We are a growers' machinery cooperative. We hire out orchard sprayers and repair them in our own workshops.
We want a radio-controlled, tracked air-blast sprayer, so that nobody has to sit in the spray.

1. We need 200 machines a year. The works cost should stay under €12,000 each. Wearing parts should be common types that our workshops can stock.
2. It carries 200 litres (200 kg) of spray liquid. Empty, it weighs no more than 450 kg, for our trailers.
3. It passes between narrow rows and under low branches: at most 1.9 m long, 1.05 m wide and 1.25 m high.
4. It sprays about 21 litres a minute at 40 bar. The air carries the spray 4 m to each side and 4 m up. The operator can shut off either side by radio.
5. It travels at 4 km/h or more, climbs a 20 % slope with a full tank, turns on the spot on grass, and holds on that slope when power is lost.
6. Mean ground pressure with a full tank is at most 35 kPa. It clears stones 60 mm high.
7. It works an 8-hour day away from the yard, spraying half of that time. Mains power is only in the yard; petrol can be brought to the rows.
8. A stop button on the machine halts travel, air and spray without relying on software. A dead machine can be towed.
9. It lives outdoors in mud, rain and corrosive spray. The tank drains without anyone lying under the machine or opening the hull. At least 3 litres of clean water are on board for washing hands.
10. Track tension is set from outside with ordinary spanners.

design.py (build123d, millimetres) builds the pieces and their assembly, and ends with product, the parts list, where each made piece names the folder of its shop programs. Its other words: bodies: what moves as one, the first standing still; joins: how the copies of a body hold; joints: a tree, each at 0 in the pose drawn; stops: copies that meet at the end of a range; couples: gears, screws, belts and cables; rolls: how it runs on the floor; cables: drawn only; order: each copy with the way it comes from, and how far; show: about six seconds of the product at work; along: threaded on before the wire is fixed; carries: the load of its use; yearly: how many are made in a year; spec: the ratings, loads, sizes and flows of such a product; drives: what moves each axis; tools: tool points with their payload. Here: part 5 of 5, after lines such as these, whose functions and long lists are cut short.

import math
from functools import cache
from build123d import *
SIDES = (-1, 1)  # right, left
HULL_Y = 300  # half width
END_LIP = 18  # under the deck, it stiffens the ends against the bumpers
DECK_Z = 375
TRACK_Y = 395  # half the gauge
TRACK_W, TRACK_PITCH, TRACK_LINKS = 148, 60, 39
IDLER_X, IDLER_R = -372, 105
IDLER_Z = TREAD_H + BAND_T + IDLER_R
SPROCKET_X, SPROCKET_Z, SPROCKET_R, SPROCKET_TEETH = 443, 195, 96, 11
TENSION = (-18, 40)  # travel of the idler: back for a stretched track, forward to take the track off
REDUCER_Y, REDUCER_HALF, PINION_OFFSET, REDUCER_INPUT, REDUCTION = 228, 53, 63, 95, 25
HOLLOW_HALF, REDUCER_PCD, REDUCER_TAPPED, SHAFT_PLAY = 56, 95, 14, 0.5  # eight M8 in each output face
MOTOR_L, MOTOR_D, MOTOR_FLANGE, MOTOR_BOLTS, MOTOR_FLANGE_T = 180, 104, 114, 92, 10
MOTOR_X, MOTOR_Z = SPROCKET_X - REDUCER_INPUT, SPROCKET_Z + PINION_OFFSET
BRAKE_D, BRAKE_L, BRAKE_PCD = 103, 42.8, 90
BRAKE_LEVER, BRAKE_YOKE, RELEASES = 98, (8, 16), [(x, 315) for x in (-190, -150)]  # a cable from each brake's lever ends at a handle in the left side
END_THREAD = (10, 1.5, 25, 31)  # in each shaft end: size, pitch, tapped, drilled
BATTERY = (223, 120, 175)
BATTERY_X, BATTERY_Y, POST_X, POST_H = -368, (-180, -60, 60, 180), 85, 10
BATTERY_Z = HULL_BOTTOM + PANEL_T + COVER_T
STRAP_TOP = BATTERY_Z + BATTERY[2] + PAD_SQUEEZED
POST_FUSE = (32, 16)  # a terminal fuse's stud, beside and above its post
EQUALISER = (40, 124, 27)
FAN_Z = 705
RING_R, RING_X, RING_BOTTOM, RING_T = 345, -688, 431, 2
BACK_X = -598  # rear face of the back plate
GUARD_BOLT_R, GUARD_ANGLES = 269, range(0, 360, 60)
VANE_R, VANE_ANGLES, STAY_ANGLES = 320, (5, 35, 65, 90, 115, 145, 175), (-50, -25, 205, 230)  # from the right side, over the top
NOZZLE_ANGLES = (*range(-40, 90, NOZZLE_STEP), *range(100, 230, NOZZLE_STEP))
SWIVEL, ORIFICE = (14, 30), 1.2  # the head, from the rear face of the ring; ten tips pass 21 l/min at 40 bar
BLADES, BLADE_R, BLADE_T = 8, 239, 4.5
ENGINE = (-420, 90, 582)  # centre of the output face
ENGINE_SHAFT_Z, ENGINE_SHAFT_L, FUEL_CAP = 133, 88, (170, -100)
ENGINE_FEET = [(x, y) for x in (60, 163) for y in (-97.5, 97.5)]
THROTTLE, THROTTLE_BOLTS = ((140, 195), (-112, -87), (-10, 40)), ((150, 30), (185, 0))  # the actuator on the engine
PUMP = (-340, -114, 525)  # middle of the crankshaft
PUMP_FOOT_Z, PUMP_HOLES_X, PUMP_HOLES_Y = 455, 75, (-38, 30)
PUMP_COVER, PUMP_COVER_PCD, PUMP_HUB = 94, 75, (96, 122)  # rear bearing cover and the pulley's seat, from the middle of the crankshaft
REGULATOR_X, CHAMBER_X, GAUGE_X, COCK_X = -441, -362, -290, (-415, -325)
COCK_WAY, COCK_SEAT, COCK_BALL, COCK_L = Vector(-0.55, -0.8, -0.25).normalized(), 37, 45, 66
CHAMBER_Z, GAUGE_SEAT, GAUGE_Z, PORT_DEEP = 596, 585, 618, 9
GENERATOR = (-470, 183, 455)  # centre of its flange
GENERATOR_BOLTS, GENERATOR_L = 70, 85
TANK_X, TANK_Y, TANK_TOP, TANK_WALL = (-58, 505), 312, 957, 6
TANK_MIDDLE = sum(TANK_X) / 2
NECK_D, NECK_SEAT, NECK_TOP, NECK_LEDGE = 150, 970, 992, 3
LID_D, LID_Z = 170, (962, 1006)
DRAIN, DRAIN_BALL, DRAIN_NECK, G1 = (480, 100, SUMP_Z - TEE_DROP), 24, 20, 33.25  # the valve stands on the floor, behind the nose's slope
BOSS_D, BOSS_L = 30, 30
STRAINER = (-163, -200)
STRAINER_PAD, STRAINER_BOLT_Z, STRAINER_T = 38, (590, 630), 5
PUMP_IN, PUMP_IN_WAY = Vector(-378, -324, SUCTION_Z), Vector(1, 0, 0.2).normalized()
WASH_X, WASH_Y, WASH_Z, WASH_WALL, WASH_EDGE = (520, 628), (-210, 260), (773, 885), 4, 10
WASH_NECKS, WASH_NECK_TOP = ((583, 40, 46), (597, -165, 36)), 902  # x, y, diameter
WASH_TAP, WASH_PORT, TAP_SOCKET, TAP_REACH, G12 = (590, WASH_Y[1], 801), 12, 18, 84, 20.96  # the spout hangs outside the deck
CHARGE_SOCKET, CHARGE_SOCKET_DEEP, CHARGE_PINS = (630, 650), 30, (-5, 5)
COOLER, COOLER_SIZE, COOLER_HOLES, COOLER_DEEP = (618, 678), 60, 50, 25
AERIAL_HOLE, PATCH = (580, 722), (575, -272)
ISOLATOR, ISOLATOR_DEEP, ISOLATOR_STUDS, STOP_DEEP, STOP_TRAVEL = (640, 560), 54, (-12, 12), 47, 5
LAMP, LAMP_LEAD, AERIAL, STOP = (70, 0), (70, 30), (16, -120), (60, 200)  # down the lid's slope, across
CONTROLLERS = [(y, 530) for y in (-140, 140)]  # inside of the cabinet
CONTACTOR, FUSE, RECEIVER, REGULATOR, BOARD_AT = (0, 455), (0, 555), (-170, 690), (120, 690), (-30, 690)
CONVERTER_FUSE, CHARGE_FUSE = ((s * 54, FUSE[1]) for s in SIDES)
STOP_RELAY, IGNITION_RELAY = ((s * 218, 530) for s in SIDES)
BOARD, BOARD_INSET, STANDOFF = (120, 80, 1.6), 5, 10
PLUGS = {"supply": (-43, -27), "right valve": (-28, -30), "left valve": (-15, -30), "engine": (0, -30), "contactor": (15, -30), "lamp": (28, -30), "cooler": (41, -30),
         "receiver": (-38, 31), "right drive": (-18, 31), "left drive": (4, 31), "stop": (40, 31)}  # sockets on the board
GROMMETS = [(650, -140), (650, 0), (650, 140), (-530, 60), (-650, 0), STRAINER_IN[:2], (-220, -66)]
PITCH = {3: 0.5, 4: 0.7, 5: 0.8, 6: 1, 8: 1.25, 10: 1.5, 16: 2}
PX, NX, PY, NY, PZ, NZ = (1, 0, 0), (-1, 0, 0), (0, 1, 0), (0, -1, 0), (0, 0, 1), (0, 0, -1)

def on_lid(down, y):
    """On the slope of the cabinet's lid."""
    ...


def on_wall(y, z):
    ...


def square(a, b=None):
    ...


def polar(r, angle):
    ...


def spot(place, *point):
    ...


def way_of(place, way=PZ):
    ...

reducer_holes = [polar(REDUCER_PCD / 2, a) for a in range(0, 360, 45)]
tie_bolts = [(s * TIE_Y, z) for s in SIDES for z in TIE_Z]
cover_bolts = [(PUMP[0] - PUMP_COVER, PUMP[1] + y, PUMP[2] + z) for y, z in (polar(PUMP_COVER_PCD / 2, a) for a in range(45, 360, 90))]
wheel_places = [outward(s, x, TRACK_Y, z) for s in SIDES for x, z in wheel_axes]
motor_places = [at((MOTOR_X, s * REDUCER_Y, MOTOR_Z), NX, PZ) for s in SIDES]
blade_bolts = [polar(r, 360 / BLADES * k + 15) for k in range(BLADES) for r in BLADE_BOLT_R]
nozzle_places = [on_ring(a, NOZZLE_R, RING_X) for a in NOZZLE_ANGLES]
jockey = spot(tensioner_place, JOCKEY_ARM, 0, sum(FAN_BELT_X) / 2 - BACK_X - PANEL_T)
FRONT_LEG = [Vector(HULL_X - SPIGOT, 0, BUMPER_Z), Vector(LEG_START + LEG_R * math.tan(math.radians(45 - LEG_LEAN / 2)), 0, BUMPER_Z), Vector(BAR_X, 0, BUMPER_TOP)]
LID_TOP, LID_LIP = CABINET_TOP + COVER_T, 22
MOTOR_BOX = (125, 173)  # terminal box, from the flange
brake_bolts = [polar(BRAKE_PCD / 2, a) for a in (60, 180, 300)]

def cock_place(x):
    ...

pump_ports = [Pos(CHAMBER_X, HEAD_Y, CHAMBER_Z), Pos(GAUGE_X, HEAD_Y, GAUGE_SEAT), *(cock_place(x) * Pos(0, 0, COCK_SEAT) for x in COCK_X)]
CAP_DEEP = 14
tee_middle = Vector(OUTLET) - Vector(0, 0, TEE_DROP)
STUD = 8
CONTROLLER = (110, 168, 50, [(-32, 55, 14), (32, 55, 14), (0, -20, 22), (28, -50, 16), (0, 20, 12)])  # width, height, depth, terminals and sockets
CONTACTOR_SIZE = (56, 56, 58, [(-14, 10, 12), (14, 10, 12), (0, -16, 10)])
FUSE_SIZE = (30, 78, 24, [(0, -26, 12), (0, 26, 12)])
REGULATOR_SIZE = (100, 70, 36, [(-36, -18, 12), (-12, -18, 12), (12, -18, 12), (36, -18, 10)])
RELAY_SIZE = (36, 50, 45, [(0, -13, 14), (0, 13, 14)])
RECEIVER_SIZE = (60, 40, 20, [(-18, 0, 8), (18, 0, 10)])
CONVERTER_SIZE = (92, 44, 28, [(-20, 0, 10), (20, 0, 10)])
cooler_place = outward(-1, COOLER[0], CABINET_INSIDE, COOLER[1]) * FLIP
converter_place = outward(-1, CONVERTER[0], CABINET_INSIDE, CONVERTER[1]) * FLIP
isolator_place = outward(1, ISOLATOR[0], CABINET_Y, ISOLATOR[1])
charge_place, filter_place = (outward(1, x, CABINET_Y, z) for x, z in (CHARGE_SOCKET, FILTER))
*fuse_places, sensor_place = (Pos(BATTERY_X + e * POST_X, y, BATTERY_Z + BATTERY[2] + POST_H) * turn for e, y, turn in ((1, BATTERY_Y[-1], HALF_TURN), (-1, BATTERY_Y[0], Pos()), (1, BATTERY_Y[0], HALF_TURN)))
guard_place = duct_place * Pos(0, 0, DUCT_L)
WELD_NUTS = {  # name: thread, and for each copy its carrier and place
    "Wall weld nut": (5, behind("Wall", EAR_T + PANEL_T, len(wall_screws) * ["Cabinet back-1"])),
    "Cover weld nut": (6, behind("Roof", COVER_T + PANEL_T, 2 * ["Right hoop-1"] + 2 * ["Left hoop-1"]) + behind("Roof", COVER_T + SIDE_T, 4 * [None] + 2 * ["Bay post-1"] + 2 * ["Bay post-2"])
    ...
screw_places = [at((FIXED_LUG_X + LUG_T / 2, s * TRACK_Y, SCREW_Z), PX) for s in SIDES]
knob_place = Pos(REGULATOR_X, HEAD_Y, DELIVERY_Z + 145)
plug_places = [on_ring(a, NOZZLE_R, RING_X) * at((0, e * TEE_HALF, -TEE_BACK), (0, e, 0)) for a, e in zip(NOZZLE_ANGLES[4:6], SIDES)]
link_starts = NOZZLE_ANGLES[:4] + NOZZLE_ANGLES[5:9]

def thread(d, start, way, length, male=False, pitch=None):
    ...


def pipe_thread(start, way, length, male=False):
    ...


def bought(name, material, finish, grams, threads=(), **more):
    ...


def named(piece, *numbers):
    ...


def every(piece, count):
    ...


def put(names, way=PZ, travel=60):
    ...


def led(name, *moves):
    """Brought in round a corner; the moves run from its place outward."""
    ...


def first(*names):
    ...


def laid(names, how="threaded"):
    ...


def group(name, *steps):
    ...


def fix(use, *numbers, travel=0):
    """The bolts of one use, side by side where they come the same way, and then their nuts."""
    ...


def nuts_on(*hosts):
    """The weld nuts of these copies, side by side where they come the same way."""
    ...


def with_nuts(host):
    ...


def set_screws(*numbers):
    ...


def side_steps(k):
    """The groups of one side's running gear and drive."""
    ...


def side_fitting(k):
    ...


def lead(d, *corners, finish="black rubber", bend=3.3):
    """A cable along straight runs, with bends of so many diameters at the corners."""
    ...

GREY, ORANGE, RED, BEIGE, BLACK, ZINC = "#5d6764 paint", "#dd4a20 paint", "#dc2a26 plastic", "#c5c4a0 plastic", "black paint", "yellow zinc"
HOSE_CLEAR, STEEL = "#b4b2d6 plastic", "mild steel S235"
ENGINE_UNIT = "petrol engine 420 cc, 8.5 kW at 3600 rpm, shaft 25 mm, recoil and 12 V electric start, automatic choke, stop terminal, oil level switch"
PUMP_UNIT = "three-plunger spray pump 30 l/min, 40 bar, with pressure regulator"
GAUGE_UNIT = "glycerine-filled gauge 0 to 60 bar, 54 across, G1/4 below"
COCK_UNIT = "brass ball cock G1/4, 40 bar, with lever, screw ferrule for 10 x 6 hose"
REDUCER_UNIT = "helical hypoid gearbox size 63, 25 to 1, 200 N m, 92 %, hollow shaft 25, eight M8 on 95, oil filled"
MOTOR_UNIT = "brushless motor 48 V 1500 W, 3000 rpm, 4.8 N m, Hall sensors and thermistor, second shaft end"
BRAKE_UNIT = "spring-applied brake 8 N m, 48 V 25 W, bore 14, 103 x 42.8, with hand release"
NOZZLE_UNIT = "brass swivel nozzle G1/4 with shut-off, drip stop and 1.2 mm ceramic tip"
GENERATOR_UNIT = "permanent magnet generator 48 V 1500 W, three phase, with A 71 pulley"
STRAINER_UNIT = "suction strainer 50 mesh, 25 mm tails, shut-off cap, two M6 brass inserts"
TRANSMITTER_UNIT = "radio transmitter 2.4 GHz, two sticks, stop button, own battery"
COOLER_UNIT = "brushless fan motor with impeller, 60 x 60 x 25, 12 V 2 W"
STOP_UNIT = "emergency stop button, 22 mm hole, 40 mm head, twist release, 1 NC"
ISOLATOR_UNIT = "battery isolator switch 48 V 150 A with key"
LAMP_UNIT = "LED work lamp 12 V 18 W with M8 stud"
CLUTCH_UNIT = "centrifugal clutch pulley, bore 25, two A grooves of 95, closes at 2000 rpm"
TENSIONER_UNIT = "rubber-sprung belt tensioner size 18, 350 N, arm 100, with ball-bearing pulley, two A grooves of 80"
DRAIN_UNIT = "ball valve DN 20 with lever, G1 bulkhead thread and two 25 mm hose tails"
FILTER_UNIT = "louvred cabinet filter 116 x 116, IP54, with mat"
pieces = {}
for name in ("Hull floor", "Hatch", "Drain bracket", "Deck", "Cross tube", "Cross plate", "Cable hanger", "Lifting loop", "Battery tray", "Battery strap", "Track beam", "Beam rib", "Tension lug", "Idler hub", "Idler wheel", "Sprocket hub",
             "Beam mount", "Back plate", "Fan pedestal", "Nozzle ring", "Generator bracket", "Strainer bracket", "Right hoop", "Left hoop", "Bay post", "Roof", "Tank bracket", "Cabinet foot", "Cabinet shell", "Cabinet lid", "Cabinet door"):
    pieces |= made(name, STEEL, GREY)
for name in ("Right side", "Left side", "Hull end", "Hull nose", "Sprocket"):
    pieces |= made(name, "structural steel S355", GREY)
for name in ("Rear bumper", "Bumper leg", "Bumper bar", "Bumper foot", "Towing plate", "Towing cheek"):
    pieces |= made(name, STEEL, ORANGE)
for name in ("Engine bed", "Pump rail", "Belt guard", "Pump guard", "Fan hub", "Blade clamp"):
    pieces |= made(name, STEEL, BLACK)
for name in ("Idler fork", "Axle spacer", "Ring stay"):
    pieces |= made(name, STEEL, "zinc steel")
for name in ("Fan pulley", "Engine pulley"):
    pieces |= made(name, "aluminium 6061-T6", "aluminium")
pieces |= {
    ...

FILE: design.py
    "Equaliser": bought("potted equaliser for four 12 V blocks, 10 A, fused leads, self-adhesive", "ABS", "black plastic", 220),
    "Reducer case": bought(REDUCER_UNIT, "aluminium", "#3f6fa8 paint", 3700, [*(thread(8, (x, s * REDUCER_HALF, z), (0, -s, 0), REDUCER_TAPPED) for s in SIDES for x, z in reducer_holes),
                                                                          *(thread(8, (-REDUCER_INPUT, y, PINION_OFFSET + z), PX, 14) for y, z in square(MOTOR_BOLTS))]),
    "Reducer wheel": bought(REDUCER_UNIT, "hardened steel", "bright steel", 1600),
    "Reducer pinion": bought(REDUCER_UNIT, "hardened steel", "bright steel", 900),
    "Motor stator": bought(MOTOR_UNIT, "aluminium, iron and copper", BLACK, 4300, [thread(5, (*p, MOTOR_L), NZ, 14) for p in brake_bolts]),
    "Motor rotor": bought(MOTOR_UNIT, "steel and magnets", "bright steel", 1900),
    "Brake body": bought(BRAKE_UNIT, "steel", "zinc steel", 1480),
    "Brake disc": bought(BRAKE_UNIT, "steel hub, disc with linings", BLACK, 144),
    "Release handle": bought("twist-lock pull handle with Bowden cable, M10 bulkhead thread", "steel", "red plastic", 60, [thread(10, (0, 0, 0), NZ, 20, True)]),
    "Fan guard": bought("welded wire fan guard for a 500 mm duct, six eyes", "steel wire", "#4c5452 paint", 750),
    "Nozzle tee": bought("brass bulkhead tee G1/4, screw ferrules for 10 x 6 hose, 40 bar", "brass", "brass", 65, [pipe_thread((0, 0, 0), PZ, SWIVEL[0] - 2, True)]),
    "Nozzle body": bought(NOZZLE_UNIT, "brass", "brass", 45, [pipe_thread((0, 0, RING_T), PZ, SWIVEL[0] - 1.5 - RING_T)]),
    "Nozzle head": bought(NOZZLE_UNIT, "brass", "brass", 45),
    "Blanking plug": bought("blanking plug for a 10 mm ferrule", "brass", "brass", 10),
    **{f"{name} hose": bought("braided spray hose 10 x 6, 60 bar, cut to length", "rubber NBR", "black rubber", grams, flexible=True)
       for name, grams in (("Link", 9), ("Right riser", 12), ("Left riser", 12), ("Right feed", 35), ("Left feed", 45))},
    "Suction hose": bought("clear braided hose 32 x 25, cut to length", "TPE", HOSE_CLEAR, 270, flexible=True),
    "Inlet hose": bought("clear braided hose 32 x 25, cut to length", "TPE", HOSE_CLEAR, 90, flexible=True),
    "Return hose": bought("clear braided hose 20 x 13, cut to length", "TPE", HOSE_CLEAR, 110, flexible=True),
    "Drain hose": bought("clear braided hose 32 x 25, cut to length", "TPE", HOSE_CLEAR, 140, flexible=True),
    "Level tube": bought("clear hose 12 x 8, cut to length", "TPE", "#e6c9c4 plastic", 12, flexible=True),
    "Level clip": bought("worm-drive hose clip 8 to 16", "stainless steel 304", "stainless steel", 9),
    "Hose saddle": bought("P-clip 20 for an M6 screw", "stainless steel 304", "stainless steel", 10),
    "Large hose clip": bought("worm-drive hose clip 25 to 40", "stainless steel 304", "stainless steel", 16),
    "Small hose clip": bought("worm-drive hose clip 16 to 25", "stainless steel 304", "stainless steel", 12),
    "Section valve": bought("solenoid angle valve 12 V 10 W, 40 bar, shut at rest, screw ferrules for 10 x 6 hose", "brass", BLACK, 480),
    "Engine block": bought(ENGINE_UNIT, "cast aluminium", "#3a3d3c paint", 22500, [*(thread(10, (x, y, -ENGINE_SHAFT_Z), PZ, 22) for x, y in ENGINE_FEET),
                                                                                     *(thread(6, (x, THROTTLE[1][1], z), PY, 14) for x, z in THROTTLE_BOLTS)]),
    "Engine tank": bought(ENGINE_UNIT, "pressed steel", "#0b4a33 paint", 3600),
    "Engine starter": bought(ENGINE_UNIT, "pressed steel", BLACK, 1100),
    "Air cleaner": bought(ENGINE_UNIT, "PP", "black plastic", 1200),
    "Silencer": bought(ENGINE_UNIT, "pressed steel", BLACK, 1980),
    "Heat shield": bought(ENGINE_UNIT, "pressed steel", BLACK, 120),
    "Throttle actuator": bought("sealed throttle servo 12 V 6 W, 2 N m, with arm and link", "PA6", "black plastic", 150),
    "Crankshaft": bought(ENGINE_UNIT, "forged steel", "steel", 500, [thread(10, (-ENGINE_SHAFT_L, 0, 0), PX, 25)]),
    "Clutch": bought(CLUTCH_UNIT, "steel", "blackened steel", 1350),
    "Clutch hub": bought(CLUTCH_UNIT, "steel, shoes with linings", "blackened steel", 850),
    "Tensioner": bought(TENSIONER_UNIT, "steel and rubber", "#2b5a9e paint", 650, [thread(10, (0, 0, 0), PZ, 22)]),
    "Jockey pulley": bought(TENSIONER_UNIT, "aluminium, steel bearings", "aluminium", 400),
    "Fan belt": bought("cogged V-belt AX, 13 x 8, inside length 737", "rubber", "black rubber", 80, flexible=True),
    "Pump belt": bought("cogged wedge belt XPA, 13 x 10, datum length 975", "rubber", "black rubber", 108, flexible=True),
    "Generator belt": bought("cogged V-belt AX, 13 x 8, inside length 508", "rubber", "black rubber", 56, flexible=True),
    "Generator": bought(GENERATOR_UNIT, "aluminium, iron and copper", "aluminium", 4200, [thread(8, (0, *p), NX, 16) for p in square(GENERATOR_BOLTS)]),
    "Generator pulley": bought(GENERATOR_UNIT, "steel", BLACK, 680),
    "Pump case": bought(PUMP_UNIT, "die-cast aluminium", "#12899a paint", 3400, [*(thread(8, (PUMP[0] + e * PUMP_HOLES_X / 2, PUMP[1] + y, PUMP_FOOT_Z), PZ, 18) for e in SIDES for y in PUMP_HOLES_Y),
                                                                                *(thread(6, p, PX, 14) for p in cover_bolts)]),
    "Pump head": bought(PUMP_UNIT, "stainless steel 304", "#d3d3d0 paint", 2600, [*(pipe_thread(p.position, -way_of(p), PORT_DEEP + 1) for p in pump_ports), thread(16, knob_place.position, PZ, 12, True)]),
    "Air chamber": bought("air chamber 0.3 l, 60 bar, G1/4", "stainless steel 304", "chrome", 450, [pipe_thread((0, 0, 0), NZ, PORT_DEEP, True)]),
    "Regulator knob": bought(PUMP_UNIT, "PA6", "#22b0b4 plastic", 25, [thread(16, (0, 0, 0), PZ, 12)]),
    "Gauge": bought(GAUGE_UNIT, "stainless steel 304", "chrome", 140, [pipe_thread((0, GAUGE_SEAT - GAUGE_Z, 0), NY, PORT_DEEP, True)]),
    "Gauge dial": bought(GAUGE_UNIT, "aluminium", "white paint", 5),
    "Cock": bought(COCK_UNIT, "brass", "brass", 60, [pipe_thread((0, 0, COCK_SEAT), NZ, PORT_DEEP, True)]),
    "Cock lever": bought(COCK_UNIT, "aluminium", "#d8344a paint", 6),
    "Pump crank": bought(PUMP_UNIT, "forged steel", "steel", 470, [thread(END_THREAD[0], (0, 0, PUMP_HUB[1] - 1), NZ, END_THREAD[2])]),
    "Pump pulley": bought("V-pulley SPA 250, three spokes, bore 24 with keyway", "cast aluminium", BLACK, 900),
    "Strainer": bought(STRAINER_UNIT, "PP", "#24232e plastic", 320, [thread(6, (STRAINER[0], STRAINER[1] + STRAINER_PAD, z), NY, 13) for z in STRAINER_BOLT_Z]),
    "Strainer bowl": bought(STRAINER_UNIT, "PA6", "#77738f plastic", 140),
    "Strainer cap": bought(STRAINER_UNIT, "PP", "#1668d0 plastic", 30),
    "Transmitter": bought(TRANSMITTER_UNIT, "PA6", "#2f2f31 plastic", 1300),
    "Transmitter stop": bought(TRANSMITTER_UNIT, "PA6", "red plastic", 12),
    "Tank lid": bought("sprayer tank lid 150 with gasket and breather", "PP", RED, 210, [thread(NECK_D, (0, 0, NECK_SEAT - LID_Z[0]), PZ, NECK_TOP - NECK_SEAT, False, 6)]),
    "Tank neck": bought("spin-weld neck ring, thread 150 x 6", "HDPE", RED, 57, [thread(NECK_D, (0, 0, 0), PZ, NECK_TOP - NECK_SEAT, True, 6)]),
    **{f"{name} neck": bought(f"spin-weld neck, thread {d} x 4", "HDPE", RED, d / 5.5, [thread(d, (0, 0, WASH_NECK_TOP - WASH_Z[1]), NZ, CAP_DEEP, True, 4)]) for name, (_, _, d) in zip(("Filler", "Vent"), WASH_NECKS)},
    "Drain valve": bought(DRAIN_UNIT, "PP", "black plastic", 110, [thread(G1, (0, 0, 0), NX, DRAIN_NECK, True, 2.309)]),
    "Drain lever": bought(DRAIN_UNIT, "PP", "#1668d0 plastic", 25),
    "Drain nut": bought("back nut G1", "PP", "black plastic", 8, [thread(G1, (0, 0, 0), PZ, 10, pitch=2.309)]),
    "Filler basket": bought("filler basket for a 150 neck, 18 mesh", "PP", "black plastic", 110),
    "Sump tee": bought("spin-weld tee with two 25 mm hose tails", "HDPE", "black plastic", 38),
    "Return barb": bought("spin-weld hose tail 13 mm", "HDPE", "white plastic", 6),
    "Level elbow": bought("spin-weld elbow with an 8 mm hose tail", "HDPE", "black plastic", 5),
    "Tank boss": bought("spin-weld boss 30 long with blind M8 insert", "HDPE", "#c9b98c plastic", 20, [thread(8, (0, 0, BOSS_L), NZ, 20)]),
    "Wash tank boss": bought("spin-weld boss 12 long with blind M6 insert", "HDPE", RED, 9, [thread(6, (0, 0, WASH_Z[0] - LID_TOP), NZ, 10)]),
    "Filler cap": bought("canister cap 46 with gasket", "HDPE", RED, 16, [thread(WASH_NECKS[0][2], (0, 0, 0), PZ, CAP_DEEP, False, 4)]),
    "Vent cap": bought("vented tank cap 36", "aluminium", "aluminium", 45, [thread(WASH_NECKS[1][2], (0, 0, 0), PZ, CAP_DEEP, False, 4)]),
    "Tap socket": bought("spin-weld socket G1/2", "HDPE", RED, 7, [thread(G12, (0, 0, TAP_SOCKET), NZ, TAP_SOCKET - 4, pitch=1.814)]),
    "Wash tap": bought("long-neck canister tap G1/2", "PP", "black plastic", 30, [thread(G12, (0, 0, 0), NZ, 12, True, 1.814)]),
    "Motor controller": bought("brushless motor controller 48 V, 40 A, 90 A peak, with brake output", "aluminium", "aluminium", 1100),
    "Contactor": bought("sealed contactor 48 V 200 A, coil 12 V 4 W", "PA6", "black plastic", 380),
    "Fuse holder": bought("bolt-down fuse 100 A 58 V in its holder", "PA6", "black plastic", 90),
    "Charge fuse": bought("bolt-down fuse 40 A 58 V in its holder", "PA6", "black plastic", 80),
    "Converter fuse": bought("bolt-down fuse 10 A 58 V in its holder", "PA6", "black plastic", 80),
    "Stop relay": bought("sealed relay, four NO contacts 60 V 3 A, coil 12 V 1 W, on a plug-in base", "PA6", "grey plastic", 90),
    "Ignition relay": bought("sealed relay, one NC contact 400 V 5 A, coil 12 V 2 W, on a plug-in base", "PA6", "grey plastic", 90),
    "Charge socket": bought("two-pole charging socket 60 V 40 A with cap, IP67, 22 mm hole", "PA6", "black plastic", 35, [thread(22, (0, 0, 0), NZ, 14, True, 1.5)]),
    "Filter grille": bought(FILTER_UNIT, "ABS", "dark grey plastic", 70),
    "Filter mat": bought(FILTER_UNIT, "foam", "white plastic", 3),
    "Lid seal": bought("self-adhesive EPDM foam strip 8 x 4, cut to length", "foam", "black rubber", 5),
    "Door seal": bought("self-adhesive EPDM foam strip 30 x 4, cut to length", "foam", "black rubber", 24),
    "Receiver": bought("radio receiver 2.4 GHz, 5 V, serial output, fail-safe, two aerials", "ABS", "black plastic", 40),
    "Charge regulator": bought("three-phase rectifier and charge regulator 48 V 25 A, battery current limit 12 A, temperature compensated", "aluminium", "aluminium", 450),
    "Converter": bought("DC converter 48 V to 12 V, 10 A, fused", "aluminium", "aluminium", 280),
    "Cooler frame": bought(COOLER_UNIT, "PBT-GF30", "black plastic", 38),
    "Cooler rotor": bought(COOLER_UNIT, "PBT-GF30", "black plastic", 26),
    "Isolator": bought(ISOLATOR_UNIT, "PA6", "black plastic", 120, [thread(22, (0, 0, 0), PZ, 14, True, 1.5)]),
    "Isolator key": bought(ISOLATOR_UNIT, "PA6", "red plastic", 15),
    "Stop button": bought(STOP_UNIT, "PA6", "yellow plastic", 14, [thread(22, (0, 0, 0), NZ, 13, True, 1.5)]),
    "Stop contacts": bought(STOP_UNIT, "PA6", "grey plastic", 17),
    "Stop head": bought(STOP_UNIT, "PA6", "red plastic", 14),
    "Lamp": bought(LAMP_UNIT, "die-cast aluminium", "#3b3e3f paint", 480, [thread(8, (0, 0, 0), NZ, 16, True)]),
    "Lamp lens": bought(LAMP_UNIT, "PC", "clear", 22),
    "Aerial": bought("rod aerial 2.4 GHz with knuckle, M6 stud", "TPE on brass", "black plastic", 22, [thread(6, (0, 0, 0), NZ, 11, True)]),
    "Patch aerial": bought("self-adhesive patch aerial 2.4 GHz", "ABS", "black plastic", 18),
}

NAMES = ("right", "left")
bodies, joints, couples, stops, drives = {"frame": ["Hull floor-1"]}, [], [], [], []


def hinge(name, members, point, axis, on="frame", **more):
    bodies[name] = members
    joints.append({"name": name, "type": "hinge", "on": on, "moves": name, "at": list(point), "axis": list(axis), **more})


# Welds are MIG; the tanks' fittings are spin welded, the nuts projection welded, the tray is spot welded. Pipe threads are made up with sealant
joins = [["Battery tray-1", "Hull floor-1", "weld"], ["Duct-1", "Nozzle ring-1", "weld"], ["Fan disc-1", "Fan hub-1", "weld"], ["Transmitter-1", "Roof-1", "rests"], ["Filler basket-1", "Tank neck-1", "rests"]]
joins += [[c, "Towing plate-1", "weld"] for c in every("Towing cheek", 2)]
joins += [["Patch aerial-1", "Cabinet lid-1", "glue"], ["Battery pad-1", "Battery strap-1", "glue"], ["Equaliser-1", "Battery strap-1", "glue"], *([c, "Battery tray-1", "glue"] for c in named("Battery pad", 2, 3))]
joins += [["Lid seal-1", "Cabinet lid-1", "glue"], ["Door seal-1", "Cabinet door-1", "glue"], ["Drain bracket-1", "Hull floor-1", "weld"]]
joins += [[c, f"{side} side-1", "weld"] for c, side in zip(every("Lifting loop", 4), 2 * ("Right", "Left"))]
joins += [[f"{name}-{n}", host, "weld"] for name, (_, seats) in WELD_NUTS.items() for n, (host, _) in enumerate(seats, 1)]
joins += [[c, "Deck-1", "weld"] for c in named("Cross tube", 2, 3)] + [[f"Cable hanger-{n}", f"Cross tube-{(n + 1) // 2}", "weld"] for n in (1, 2, 3, 4)]
joins += [[c, "Deck-1", "snap"] for c in every("Grommet", len(GROMMETS))] + [["Small grommet-1", "Cabinet shell-1", "snap"], ["Small grommet-2", "Cabinet lid-1", "snap"]]
joins += [[c, "Cross tube-1", "weld"] for c in every("Cross plate", 2)] + [[c, "Rear bumper-1", "weld"] for c in every("Bumper foot", 2)] + [[c, "Bumper bar-1", "press"] for c in every("Tube plug", 2)]
joins += [[f"Bumper leg-{n}", other, "weld"] for n in (1, 2, 3) for other in ("Bumper bar-1", f"Bumper foot-{n + 2}")]
joins += [[c, "Tank-1", "weld"] for c in ("Tank neck-1", "Sump tee-1", "Return barb-1", *every("Level elbow", 2), *every("Tank boss", 6))] + [[c, "Wash tank-1", "weld"] for c in ("Filler neck-1", "Vent neck-1", "Tap socket-1", *every("Wash tank boss", 2))]
joins += [[f"Link hose-{k + 1}", f"Nozzle tee-{NOZZLE_ANGLES.index(a) + j}", "crimp"] for k, a in enumerate(link_starts) for j in (1, 2)] + [[f"Blanking plug-{n}", f"Nozzle tee-{n + 4}", "crimp"] for n in (1, 2)]
joins += [[f"{name} hose-1", end, "crimp"] for name, *ends in (
    ("Right riser", "Section valve-1", "Nozzle tee-1"), ("Left riser", "Section valve-2", "Nozzle tee-10"), ("Right feed", "Cock-2", "Section valve-1"), ("Left feed", "Cock-1", "Section valve-2")) for end in ends]
joins += [[tube, end, "press"] for tube, *ends in (
    ("Suction hose-1", "Sump tee-1", "Strainer-1"), ("Inlet hose-1", "Strainer-1", "Pump head-1"), ("Return hose-1", "Pump head-1", "Return barb-1"), ("Drain hose-1", "Sump tee-1", "Drain valve-1"),
    ("Level tube-1", *every("Level elbow", 2))) for end in ends]
clipped = list(zip(every("Large hose clip", 6) + every("Small hose clip", 2) + every("Level clip", 2), [tube for tube in ("Suction hose-1", "Inlet hose-1", "Drain hose-1", "Return hose-1", "Level tube-1") for _ in SIDES]))
joins += [[*pair, "clamp"] for pair in clipped]

for k, (s, side) in enumerate(zip(SIDES, NAMES)):
    n = k + 1
    one = lambda *names: [f"{name}-{n}" for name in names]
    rings = lambda kind, wheel: named(f"Bearing {kind} ring", 2 * wheel + 1, 2 * wheel + 2)
    sprocket, slide, screw, rotor = (f"{side} {part}" for part in ("sprocket", "tension", "tension screw", "motor"))
    hinge(sprocket, one("Sprocket", "Sprocket hub", "Drive shaft", "Reducer wheel", "Flange bearing ring") + named("Long key", 2 * n - 1, 2 * n) + named("End washer", 2 * n - 1, 2 * n) + named("Shaft bolt", 2 * n - 1, 2 * n) + named("Set screw", 2 * n - 1, 2 * n), (SPROCKET_X, s * TRACK_Y, SPROCKET_Z), PY)
    hinge(rotor, one("Motor rotor", "Reducer pinion", "Brake disc"), motor_places[k].position, PX)
    couples.append({"follows": rotor, "drive": sprocket, "ratio": REDUCTION, "between": one("Reducer pinion", "Reducer wheel"), "unit": True})
    drives.append({"joint": sprocket, "by": one("Motor stator", "Motor rotor"), "rated": 110, "peak": 250, "speed": 720, "brake": True})  # the motor's own peak; the controllers are set to 200
    bodies[slide] = [*one("Idler fork", "Fork nut", "Idler axle", "Idler bolt", "Slide nut"), f"Tension lug-{n + 2}", *rings("inner", 4 * k), *named("Axle spacer", 8 * k + 1, 8 * k + 2)]
    joints.append({"name": slide, "type": "slide", "on": "frame", "moves": slide, "at": [IDLER_X, s * TRACK_Y, IDLER_Z], "axis": PX, "range": TENSION})
    # A new track is taut at 0, and the idler's bolt is slackened from outside before the screw is turned
    hinge(screw, one("Tension screw", "Thrust nut"), screw_places[k].position, NX, range=[360 * mm / PITCH[10] for mm in TENSION])
    couples.append({"follows": slide, "drive": screw, "ratio": PITCH[10] / 360, "between": one("Fork nut", "Tension screw")})
    stops += [{"joint": slide, "at": TENSION[0], "between": one("Idler bolt", "Track beam")}, {"joint": slide, "at": TENSION[1], "between": [f"Tension lug-{n + 2}", f"Track beam-{n}"]}]
    for j in range(4):
        wheel = 4 * k + j
        name, members = (f"{side} roller {j}", [f"Roller-{wheel - k}"]) if j else (f"{side} idler", one("Idler wheel", "Idler hub"))
        hinge(name, members + rings("outer", wheel), wheel_places[wheel].position, PY, "frame" if j else slide)
        couples.append({"follows": name, "drive": sprocket, "between": [members[0], f"Sprocket-{n}"], "belt": f"Track-{n}"})
        joins += [[ring, members[-1], "press"] for ring in rings("outer", wheel)]
    joins += [[*one("Sprocket", "Sprocket hub"), "weld"], [*one("Idler wheel", "Idler hub"), "weld"], [*one("Tension lug", "Track beam"), "weld"], [f"Tension lug-{n + 2}", f"Idler fork-{n}", "weld"], [f"Fork nut-{n}", f"Tension lug-{n + 2}", "weld"]]
    joins += [[rib, other, "weld"] for rib in named("Beam rib", 3 * k + 1, 3 * k + 2, 3 * k + 3) for other in one("Track beam", "Beam mount")]

hinge("engine", ["Crankshaft-1", "Engine pulley-1", "Clutch hub-1", "Clutch-1", "End washer-7", "Shaft bolt-7"], ENGINE, NX)
hinge("fan", ["Fan shaft-1", "Fan hub-1", "Fan disc-1", "Blade clamp-1", "Fan pulley-1", *every("Fan blade", BLADES), *every("Blade bolt", len(blade_bolts)), *every("Key", 2), *named("Flange bearing ring", 3, 4),
              *named("Set screw", 5, 6, 7, 8), *named("End washer", 5, 6), *named("Shaft bolt", 5, 6)], (BACK_X, 0, FAN_Z), NX)
hinge("pump", ["Pump crank-1", "Pump pulley-1", "End washer-8", "Shaft bolt-8"], PUMP, NX)
hinge("jockey", ["Jockey pulley-1"], jockey, NX)
hinge("generator", ["Generator pulley-1"], GENERATOR, NX)
hinge("cooler", ["Cooler rotor-1"], cooler_place.position, PY)
drives += [{"joint": "engine", "by": ["Engine block-1", "Crankshaft-1"], "rated": 22, "peak": 25, "speed": 21600}, {"joint": "cooler", "by": ["Cooler frame-1", "Cooler rotor-1"], "rated": 0.002, "peak": 0.004, "speed": 27000}]
couples += [{"follows": name, "drive": "engine", "between": [f"{name.capitalize()} pulley-1", driver], "belt": f"{name.capitalize()} belt-1"}
            for name, driver in (("fan", "Clutch-1"), ("pump", "Engine pulley-1"), ("generator", "Engine pulley-1"))]
couples += [{"follows": "jockey", "drive": "engine", "between": ["Jockey pulley-1", "Clutch-1"], "belt": "Fan belt-1"}]
for n, place in enumerate(nozzle_places, 1):
    hinge(f"nozzle {n}", [f"Nozzle head-{n}"], place.position, PX, holds_by=[f"Nozzle head-{n}", f"Nozzle body-{n}"])
for n, place in enumerate(map(cock_place, COCK_X), 1):
    hinge(f"cock {n}", [f"Cock lever-{n}"], spot(place, 0, 0, COCK_BALL), way_of(place, PY), range=[0, 90], holds_by=[f"Cock lever-{n}", f"Cock-{n}"])
hinge("isolator", ["Isolator key-1"], isolator_place.position, PY, range=[0, 90], holds_by=["Isolator key-1", "Isolator-1"])
hinge("drain", ["Drain lever-1"], Vector(DRAIN) + Vector(DRAIN_BALL, 0, 0), PY, range=[0, 90], holds_by=["Drain lever-1", "Drain valve-1"])
bodies |= {"stop button": ["Stop head-1"], "regulator": ["Regulator knob-1"], "tank lid": ["Tank lid-1"]}

joints += [
    {"name": "stop button", "type": "slide", "on": "frame", "moves": "stop button", "at": list(on_lid(*STOP).position), "axis": list(way_of(on_lid(*STOP), NZ)), "range": [0, STOP_TRAVEL], "holds_by": ["Stop head-1", "Stop button-1"]},
    {"name": "regulator", "type": "screw", "on": "frame", "moves": "regulator", "at": list(knob_place.position), "axis": PZ, "pitch": PITCH[16], "range": [0, 1080], "holds_by": ["Regulator knob-1", "Pump head-1"]},  # 40 down to 10 bar
    {"name": "tank lid", "type": "screw", "on": "frame", "moves": "tank lid", "at": [TANK_MIDDLE, 0, NECK_TOP], "axis": PZ, "pitch": 6, "range": [0, 360 * (NECK_TOP - NECK_SEAT) / 6], "comes_out": True},
]


def stud(place, size, k):
    """The tip of a unit's terminal."""
    return spot(place, *size[3][k][:2], size[2] + STUD)


def ahead(point, x):
    return x, *tuple(point)[1:]


def at_height(point, z):
    return *tuple(point)[:2], z


def between_studs(d, a, b, x, **finish):
    """A cable in the cabinet, from terminal to terminal through the plane at x."""
    return lead(d, a, ahead(a, x), ahead(b, x), b, **finish)


def from_board(d, name, x, *corners):
    return lead(d, plug[name], ahead(plug[name], x), *corners)


def post(k, e):
    return Vector(BATTERY_X + e * POST_X, BATTERY_Y[k], BATTERY_Z + BATTERY[2] + POST_H)


plug = {name: spot(on_wall(*BOARD_AT), *p, STANDOFF + BOARD[2]) for name, p in PLUGS.items()}
plus, minus, phases, sensors, command = ([stud(on_wall(*c), CONTROLLER, k) for c in CONTROLLERS] for k in range(5))
switched, unswitched, coil = (stud(on_wall(*CONTACTOR), CONTACTOR_SIZE, k) for k in range(3))
(fuse_in, fuse_out), (charge_feed, charge_fused), (converter_feed, converter_fused) = ([stud(on_wall(*p), FUSE_SIZE, k) for k in range(2)] for p in (FUSE, CHARGE_FUSE, CONVERTER_FUSE))
(stop_coil, stop_contacts), (ignition_in, ignition_out) = ([stud(on_wall(*p), RELAY_SIZE, k) for k in range(2)] for p in (STOP_RELAY, IGNITION_RELAY))
socket_plus, socket_minus = (spot(charge_place, v, 0, -CHARGE_SOCKET_DEEP) for v in CHARGE_PINS)
charge_plus, charge_sense, charge_in, charge_minus = (stud(on_wall(*REGULATOR), REGULATOR_SIZE, k) for k in range(4))
radio_in, radio_out = (stud(on_wall(*RECEIVER), RECEIVER_SIZE, k) for k in range(2))
converter_in, converter_out = (stud(converter_place, CONVERTER_SIZE, k) for k in range(2))
isolator_in, isolator_out = (spot(isolator_place, 0, v, -ISOLATOR_DEEP) for v in ISOLATOR_STUDS)
fused_plus, fused_starter, battery_minus = (spot(p, POST_FUSE[0], 0, POST_FUSE[1]) for p in (*fuse_places, sensor_place))
sensor_out, equaliser_z = spot(sensor_place, 22, -17, 10), STRAP_TOP + EQUALISER[2] - 2
LOW, HIGH = 326, 338  # two layers of cable under the cross tubes
UP, LIVE = Vector(0, 0, 30), {"finish": "red rubber"}

# Supply rails
# 48 V, 72 A rated, about 130 A for seconds at the torque limit set in the controllers (180 A at their own peak): four 12 V batteries in series > 125 A terminal fuse > 100 A fuse > isolator > contactor > two motor controllers (16 mm2, then 10 mm2) > shunt on the minus post
#   each controller: three phases to its motor (3 x 6 mm2, 90 A peak); Hall sensors, thermistor and 48 V brake output in one screened cable
#   generator (3 x 4 mm2) > charge regulator, 25 A > 40 A fuse > battery side of the isolator (6 mm2), so the generator never loses its battery and can't feed what the key has cut off
#   shunt and thermistor > charge regulator, which lets 12 A at most into the batteries; socket for a 10 A mains charger > the same 40 A fuse; the equaliser keeps the four blocks level
# 12 V, 10 A: isolator > 10 A fuse (16 mm2 up to it) > converter (2.5 mm2) > control board > two section valves (0.8 A each), lamp (1.5 A), cooler (0.2 A), contactor and stop relay coils (0.4 A),
#   the engine's start relay (0.2 A) and throttle actuator (0.5 A), ignition relay (0.2 A)
#   the stop button lies in the feed of all but lamp and cooler; stop button or key drops contactor, stop relay and ignition relay without the processor
#   the stop relay then opens each controller's brake output and enable input, and the ignition relay earths the engine's stop terminal, which kills the spark
# 12 V, 60 A for seconds: first battery > 125 A terminal fuse > the engine's starter (16 mm2), through the start relay, which is dead with the key off
# 5 V, 0.3 A: control board > receiver (serial line back), speed and direction commands to both controllers, pulses to the throttle actuator
# The three grommets under the cabinet are stopped with sealing putty once the cables are in
cables = [
    *(lead(8, post(k, e), post(k, e) + UP, post(k + 1, e) + UP, post(k + 1, e)) for k, e in enumerate((-1, 1, -1))),
    lead(8, fused_plus, at_height(fused_plus, LOW), (570, 180, LOW), (570, 0, LOW), (650, 0, LOW), ahead(fuse_in, 650), fuse_in, **LIVE),
    lead(8, fuse_out, ahead(fuse_out, 640), (640, 120, fuse_out.Z), isolator_in - Vector(0, 50, 0), isolator_in, **LIVE),
    lead(8, isolator_out, (640, 45, isolator_out.Z), ahead(unswitched, 640), unswitched, **LIVE),
    between_studs(6.5, switched, plus[0], 628, **LIVE),
    between_studs(6.5, switched, plus[1], 676, **LIVE),
    lead(8, battery_minus, at_height(battery_minus, LOW), (-200, -166, LOW), (560, -166, LOW), (657, -133, LOW), (657, -133, 450), ahead(minus[0], 657), minus[0]),
    between_studs(6.5, minus[0], minus[1], 688),
    *(lead(12, (MOTOR_X - MOTOR_BOX[0], s * 218, LOW), (540, s * 218, LOW), (650, s * 148, LOW), (650, s * 148, phases[k].Z), phases[k]) for k, s in enumerate(SIDES)),
    *(lead(7, (MOTOR_X - MOTOR_BOX[0], s * 240, HIGH - 8), (590, s * 240, HIGH - 8), (590, s * 134, HIGH), (642, s * 134, HIGH), (642, s * 134, sensors[k].Z), sensors[k]) for k, s in enumerate(SIDES)),
    *(lead(5, (143, s * REDUCER_Y, MOTOR_Z + BRAKE_D / 2), (143, s * REDUCER_Y, LOW + 2), (MOTOR_X - MOTOR_BOX[1], s * REDUCER_Y, LOW + 2)) for s in SIDES),
    lead(10, (-536, GENERATOR[1] - 62, GENERATOR[2]), (-536, 66, GENERATOR[2]), (-536, 66, 335), (-200, 164, 335), (560, 164, 335), (657, 133, 335), (657, 133, charge_in.Z), charge_in),
    between_studs(8, fuse_in, charge_feed, 600, **LIVE),
    between_studs(5, charge_plus, charge_fused, 604, **LIVE),
    lead(5, socket_plus, socket_plus - Vector(0, 60, 0), ahead(charge_fused, socket_plus.X), charge_fused, **LIVE),
    lead(5, socket_minus, socket_minus - Vector(0, 40, 0), ahead(minus[1], socket_minus.X), minus[1]),
    lead(4, sensor_out, at_height(sensor_out, HIGH), (-200, -178, HIGH), (575, -178, HIGH), (640, -146, HIGH), (640, -146, 440), (692, -100, 620), ahead(charge_sense, 692), charge_sense),
    *(lead(3, (BATTERY_X + e * EQUALISER[0] / 2, y, equaliser_z), at_height(post(k, e), equaliser_z), post(k, e)) for k, e, y in ((1, -1, -50), (2, 1, 50), (2, -1, 50))),
    *(lead(3, (BATTERY_X, s * EQUALISER[1] / 2, equaliser_z), (BATTERY_X, s * 110, equaliser_z), at_height(end, LOW - 12), end) for s, end in zip(SIDES, (battery_minus, fused_plus))),
    between_studs(8, unswitched, converter_feed, 634, **LIVE),
    between_studs(5, charge_minus, minus[1], 622),
    lead(4, converter_in, (converter_in.X, -200, converter_in.Z), ahead(converter_fused, converter_in.X), converter_fused, **LIVE),
    lead(4, converter_in, (converter_in.X, -215, converter_in.Z), ahead(minus[0], converter_in.X), minus[0]),
    from_board(6, "supply", converter_out.X, (converter_out.X, -200, converter_out.Z), converter_out),
    from_board(5, "right valve", 664, (664, -54, 470), (658, -7, 420), (658, -7, HIGH), (580, -7, HIGH), (580, -159, HIGH), (-200, -159, HIGH), (-655, -7, HIGH), (-655, -7, 398), (-655, -63, 398)),
    from_board(5, "left valve", 670, (670, -44, 480), (643, -8, 420), (643, -8, HIGH - 26), (555, -8, HIGH - 26), (555, -159, HIGH - 26), (-200, -159, HIGH - 26), (-240, -120, LOW), (-648, 8, LOW), (-648, 8, 421), (-628, 225, 421), (-655, 225, 398), (-655, 177, 398)),
    between_studs(7, plug["engine"], ignition_in, 682),
    lead(7, ignition_out, ahead(ignition_out, 698), (698, 40, 480), (650, 10, 430), (650, 10, HIGH), (592, 10, HIGH), (592, 100, HIGH + 10), (520, 178, HIGH), (-130, 178, HIGH), (-222, -55, HIGH + 8), (-222, -55, 440),
         (-232, -55, 500), (-232, -55, ENGINE[2] + 15), (-232, ENGINE[1] + THROTTLE[1][0], ENGINE[2] + 15)),
    lead(8, fused_starter, at_height(fused_starter, LOW - 8), (-230, -70, LOW - 8), (-230, -70, ENGINE[2] + 80), (-230, ENGINE[1] - 126, ENGINE[2] + 80), **LIVE),
    lead(8, battery_minus, at_height(battery_minus, LOW - 8), (-219, -76, LOW - 8), (-219, -76, 420), (-240, -50, 515), (-240, ENGINE[1] - 82, 515)),
    between_studs(5, plug["contactor"], coil, 698),
    between_studs(4, coil, stop_coil, 650),
    *(between_studs(5, stop_contacts, sensors[k], x) for k, x in enumerate((624, 668))),
    from_board(5, "stop", 612, spot(on_lid(*STOP), 0, 0, -STOP_DEEP - 45), spot(on_lid(*STOP), 0, 0, -STOP_DEEP)),
    from_board(5, "lamp", 600, spot(on_lid(*LAMP_LEAD), 0, 0, -60), spot(on_lid(*LAMP_LEAD), 0, 0, 38)),
    from_board(3, "cooler", 590, (590, -60, 640), (576, -240, 650), (576, -280, COOLER[1]), (COOLER[0] - COOLER_SIZE / 2, -280, COOLER[1])),
    between_studs(4, plug["receiver"], radio_out, 585),
    *(between_studs(5, plug[f"{side} drive"], command[k], 614) for k, side in enumerate(NAMES)),
    lead(3, spot(on_lid(*AERIAL), 0, 0, -11), spot(on_lid(*AERIAL), 0, 0, -40), ahead(radio_in, 595), radio_in),
    lead(3, (AERIAL_HOLE[0], PATCH[1] - 14, LID_TOP + 3), (AERIAL_HOLE[0], -312, LID_TOP + 3), (AERIAL_HOLE[0], -312, AERIAL_HOLE[1]), (AERIAL_HOLE[0], -230, AERIAL_HOLE[1]), ahead(radio_in, 580), radio_in),
    *(lead(5, (MOTOR_X - MOTOR_L - BRAKE_YOKE[1], s * REDUCER_Y, MOTOR_Z - BRAKE_LEVER), (turn, s * REDUCER_Y, MOTOR_Z - BRAKE_LEVER), *between, (x, 190, z), (x, HULL_Y - 20, z), bend=10)
      for s, turn, between, (x, z) in zip(SIDES, (-90, -40), ([], [(-150, 90, 220)]), RELEASES)),  # Bowden cables, from the brakes to their handles
]

ones = lambda *names: [f"{name}-1" for name in names]
LID_UP = way_of(on_lid(0, 0))
# Tracks and belts are endless and go over their slackened wheels ("wound"); hoses are bent into place ("threaded") with their clips already on
order = [
    *side_steps(0), *side_steps(1),
    *map(with_nuts, (*every("Cross plate", 2), *every("Bay post", 2), *every("Cabinet foot", 2), *ones("Hull end", "Hull nose", "Pump guard", "Right hoop", "Left hoop", "Cabinet back", "Engine bed"))),
    group("right side", first("Right side-1"), *nuts_on("Right side-1"), put(named("Lifting loop", 1, 3))),
    group("left side", first("Left side-1"), *nuts_on("Left side-1"), put(named("Lifting loop", 2, 4)), put(every("Release handle", 2), PY), put(every("Release nut", 2), NY)),
    group("strap", first("Battery strap-1"), *nuts_on("Battery strap-1"), put("Battery pad-1", NZ), put("Equaliser-1")),
    group("cross member", first("Cross tube-1"), put("@cross plate-1", NY), put("@cross plate-2", PY), put(every("Cable hanger", 2), NZ)),
    group("towing plate", first("Towing plate-1"), put("Towing cheek-1", NY), put("Towing cheek-2", PY)),
    group("rear bumper", first("Rear bumper-1"), put(every("Bumper foot", 2), PX)),
    group("front bumper", first("Bumper bar-1"), put(every("Bumper leg", 3), FRONT_LEG[1] - FRONT_LEG[2], 20), put(named("Bumper foot", 3, 4, 5), NX), put("Tube plug-1", NY), put("Tube plug-2", PY)),
    group("rotor", first("Fan hub-1"), put("Fan disc-1", NX), put(every("Fan blade", BLADES), NX), put("Blade clamp-1", NX), *fix("Blade")),  # then balanced as a whole, to G 6.3
    group("ring", first("Nozzle ring-1"), put("Duct-1", NX), put(every("Nozzle tee", 10), NX, 20), *(put([f"Nozzle body-{n}", f"Nozzle head-{n}"], PX, 20) for n in range(1, 11)),
          *(put(f"Blanking plug-{n}", way_of(p), 14) for n, p in enumerate(plug_places, 1))),
    group("fan unit", first("Back plate-1"), put(["Flange bearing-3", "Flange bearing ring-3"], NX), *fix("Bearing"), put("Fan shaft-1", PX, 100),
          group("pedestal", first("Fan pedestal-1"), put(["Flange bearing-4", "Flange bearing ring-4"], PX), *fix("Front bearing")), put("@pedestal", PX, 140), *fix("Pedestal"), *set_screws(5, 6, 7, 8), put(every("Key", 2), PZ, 10),
          put(ones("Tensioner", "Jockey pulley"), PX), *fix("Tensioner"), put("Fan pulley-1", PX), put("@rotor", NX), put("End washer-5", NX, 10), put("End washer-6", PX, 10), *fix("Shaft", 5, 6),
          put(every("Vane", len(VANE_ANGLES)) + every("Ring stay", len(STAY_ANGLES)), NX), put("@ring", NX, 120), *fix("Ring"), *laid(every("Link hose", len(link_starts))), put("Fan guard-1", NX), fix("Guard")[0],
          *(led(f"Guard nut-{n}", (12, 0, 0), way_of(guard_place, (*polar(120, a), 0))) for n, a in enumerate(GUARD_ANGLES, 1))),
    group("engine", first(*ones("Engine block", "Engine tank", "Engine starter", "Air cleaner", "Silencer", "Heat shield", "Crankshaft")), put("Throttle actuator-1", NY), *fix("Throttle"), put("@engine bed-1", NZ), *fix("Engine"),
          put("Engine pulley-1", NX, 100), put(ones("Clutch", "Clutch hub"), NX), put("End washer-7", NX, 40), *fix("Shaft", 7)),
    group("deck", first("Deck-1"), put(named("Cross tube", 2, 3), NZ), *nuts_on("Deck-1"), put(named("Cable hanger", 3, 4), NZ), put(every("Grommet", len(GROMMETS))),
          put("Generator bracket-1"), *fix("Generator foot"), put(ones("Generator", "Generator pulley"), PY, 200), *fix("Generator"), led("@engine", (30, 0, 0), (0, 0, 300)), *fix("Bed")),
    group("pump", first(*ones("Pump case", "Pump head", "Regulator knob", "Pump crank")), put("Air chamber-1"), put(ones("Gauge", "Gauge dial")),
          *(put([f"Cock-{n}", f"Cock lever-{n}"], COCK_WAY) for n in (1, 2)), put(every("Pump rail", 2), NZ), *fix("Pump"),
          put("@pump guard-1", NX), *fix("Pump guard"), put("Pump pulley-1", NX), put("End washer-8", NX, 10), *fix("Shaft", 8)),
    group("strainer", first(*ones("Strainer", "Strainer bowl", "Strainer cap")), put("Strainer bracket-1", PY), *fix("Strainer")),
    group("tank", first("Tank-1"), put("Tank neck-1"), put("Sump tee-1", NZ), put(every("Level elbow", 2), PX), put(["Return barb-1", *named("Tank boss", 1, 2)], NX), put(named("Tank boss", 3, 4, 5, 6), PX),
          *laid(["Level tube-1"]), *({"put": [clip], "along": tube} for clip, tube in clipped[-2:]), put(every("Tank bracket", 2), NX), *fix("Tank", 1, 2), put("Filler basket-1", PZ, 200), put("Tank lid-1")),
    group("wash tank", first("Wash tank-1"), put(every("Wash tank boss", 2), NZ), put("Tap socket-1", PY), put("Wash tap-1", PY), put(ones("Filler neck", "Vent neck")), put(ones("Filler cap", "Vent cap"))),
    group("shell", first("Cabinet shell-1"), *nuts_on("Cabinet shell-1"), put("Small grommet-1", NY), put(ones("Cooler frame", "Cooler rotor"), PY), *fix("Cooler"), put("Converter-1", PY), *fix("Converter"), put(ones("Isolator", "Isolator key"), NY), put("Panel nut-1", PY),
          put("Charge socket-1", PY), put("Panel nut-3", NY), put(ones("Filter grille", "Filter mat"), PY), *fix("Filter")),
    group("door", first("Cabinet door-1"), put("Door seal-1", NX)),
    group("lid", first("Cabinet lid-1"), put("Lid seal-1", NZ), put("Small grommet-2", LID_UP), put(ones("Lamp", "Lamp lens"), LID_UP), put("Aerial-1", LID_UP), put(ones("Stop button", "Stop head"), LID_UP), put(["Lamp nut-1", "Aerial nut-1", "Panel nut-2"], -LID_UP), put("Stop contacts-1", -LID_UP, 10),
          put("@wash tank"), *fix("Wash tank"), put("Patch aerial-1")),
    first("Hull floor-1"), *nuts_on("Hull floor-1"), put("Battery tray-1"), put("Drain bracket-1"), put("Battery pad-2", PX), put("Battery pad-3", NX), put(ones("Drain valve", "Drain lever"), PX, 80), put("Drain nut-1", NX),
    put("@right side", NY), put("@left side", PY), put("@hull end-1", NX), put("@hull nose-1", PX), *fix("Hull"), *fix("End"),
    *side_fitting(0), *side_fitting(1),
    *(put(name, PZ, 300) for name in every("Battery", 4)), put("@strap", PZ, 300), *fix("Strap"), put(every("Terminal fuse", 2) + ["Battery sensor-1"]), *fix("Post fuse"), put("@cross member"), *fix("Cross"),
    put("@rear bumper", NX), put("@front bumper", PX), *fix("Bumper", travel=2 * END_LIP), put("@towing plate", PX, 130), *fix("Towing"), put("@deck", PZ, 100), *fix("Deck"),
    put("@bay post-1", PZ, 600), put("@bay post-2", PZ, 600), *fix("Post"), led("@tank", (0, 0, 290), (120, 0, 0), (0, 0, 600)),
    *(led(f"Tank foot bolt-{n}", (0, 0, 300), (-12, 0, 0), (0, s * 300, 0)) for n, s in enumerate(SIDES, 1)),
    put(every("Section valve", 2)), *fix("Valve"), put("@fan unit", PZ, 450), *fix("Back plate"), *(led(f"@{side} hoop-1", (0, 0, 1), (15, 0, 0), (0, 0, 600)) for side in NAMES), *fix("Hoop"),
    *(led(f"Tie {kind}-{n}", (x, 0, 0), (0, math.copysign(200, y), 0)) for kind, x in (("bolt", 140), ("nut", -11)) for n, (y, _) in enumerate(tie_bolts, 1)),
    led("@pump", (0, 0, 12), (0, -400, 0)), *(led(f"Rail bolt-{n}", (0, 0, 32), (0, -400, 0)) for n in (2, 4, 1, 3)), *laid([*ones("Generator belt", "Pump belt"), *every("Fan belt", 2)], "wound"),
    put("Belt guard-1", PY, 200), *fix("Belt guard"), led("@strainer", (0, 0, 16), (0, -200, 0)), *fix("Strainer foot"), put("Roof-1"), *fix("Roof"),
    *laid(ones("Suction hose", "Drain hose", "Inlet hose", "Return hose", "Right feed hose", "Left feed hose", "Right riser hose", "Left riser hose")), *({"put": [clip], "along": tube} for clip, tube in clipped[:-2]),
    put("Hatch-1", NZ, 20), *fix("Hatch"), {"put": ["Hose saddle-1"], "along": "Return hose-1"}, *fix("Saddle"),
    put("@cabinet back-1", PZ, 400), put("@cabinet foot-1"), put("@cabinet foot-2"), *fix("Cabinet"), *fix("Tank", 3, 4, 5, 6),
    put(every("Motor controller", 2) + ones("Contactor", "Fuse holder", "Charge fuse", "Converter fuse", "Stop relay", "Ignition relay", "Receiver", "Charge regulator"), PX), *fix("Wall", travel=70), put(every("Standoff", 4), PX, 10), put("Control board-1", PX), *fix("Board"),
    put("@shell", PZ, 400), *fix("Shell"), put("@lid", PZ, 100), *fix("Lid"), led("@door", (15, 0, 0), (0, 600, 0)), *fix("Door"), put(ones("Transmitter", "Transmitter stop")),
]

product = {
    "name": "Tracked orchard spray robot",
    "yearly": 200,
    "pieces": pieces,
    "bodies": bodies,
    "joins": joins,
    "joints": joints,
    "stops": stops,
    "couples": couples,
    "drives": drives,
    "rolls": {"along": PX, "wheels": []},
    "tools": [{"on": "Tank-1", "at": [TANK_MIDDLE, 0, (DECK_Z + TANK_TOP) / 2], "payload_kg": 200}],
    "carries": [{"on": ["Tank-1"], "newtons": 2000}],
    "cables": cables,
    "order": order,
    "show": [
        {"move": {"engine": 720, **{f"nozzle {n}": 25 * (1 if n > 5 else -1) for n in range(1, 11)}}, "seconds": 1.5},
        {"move": {"roll": 2 * SPROCKET_TEETH * TRACK_PITCH, "right sprocket": 720, "left sprocket": 720, "engine": 2880, "cooler": 1440}, "seconds": 4.5, "steady": True},
    ],
    "spec": {
        "grams": 344000,
        "volts": 48,
        "flows": [{"of": "water", "bar": 40, "in": list(PUMP_IN + PUMP_IN_WAY * 60), "out": list(spot(nozzle_places[2], 22, 0, sum(SWIVEL) / 2)), "open": {"cock 2": 0}, "shut": {"cock 2": 90}, "bore": ORIFICE},
                  {"of": "water", "bar": 0.1, "in": list(tee_middle), "out": [DRAIN[0] + 2 * DRAIN_BALL + 15, *DRAIN[1:]], "open": {"drain": 90}, "shut": {"drain": 0}, "bore": 18}],
        "loads": [{"joint": "right sprocket", "newton_metres": 250}, {"joint": "fan", "newton_metres": 12}, {"on": "Lifting loop-1", "newtons": 1450, "way": PZ}],
    },
}
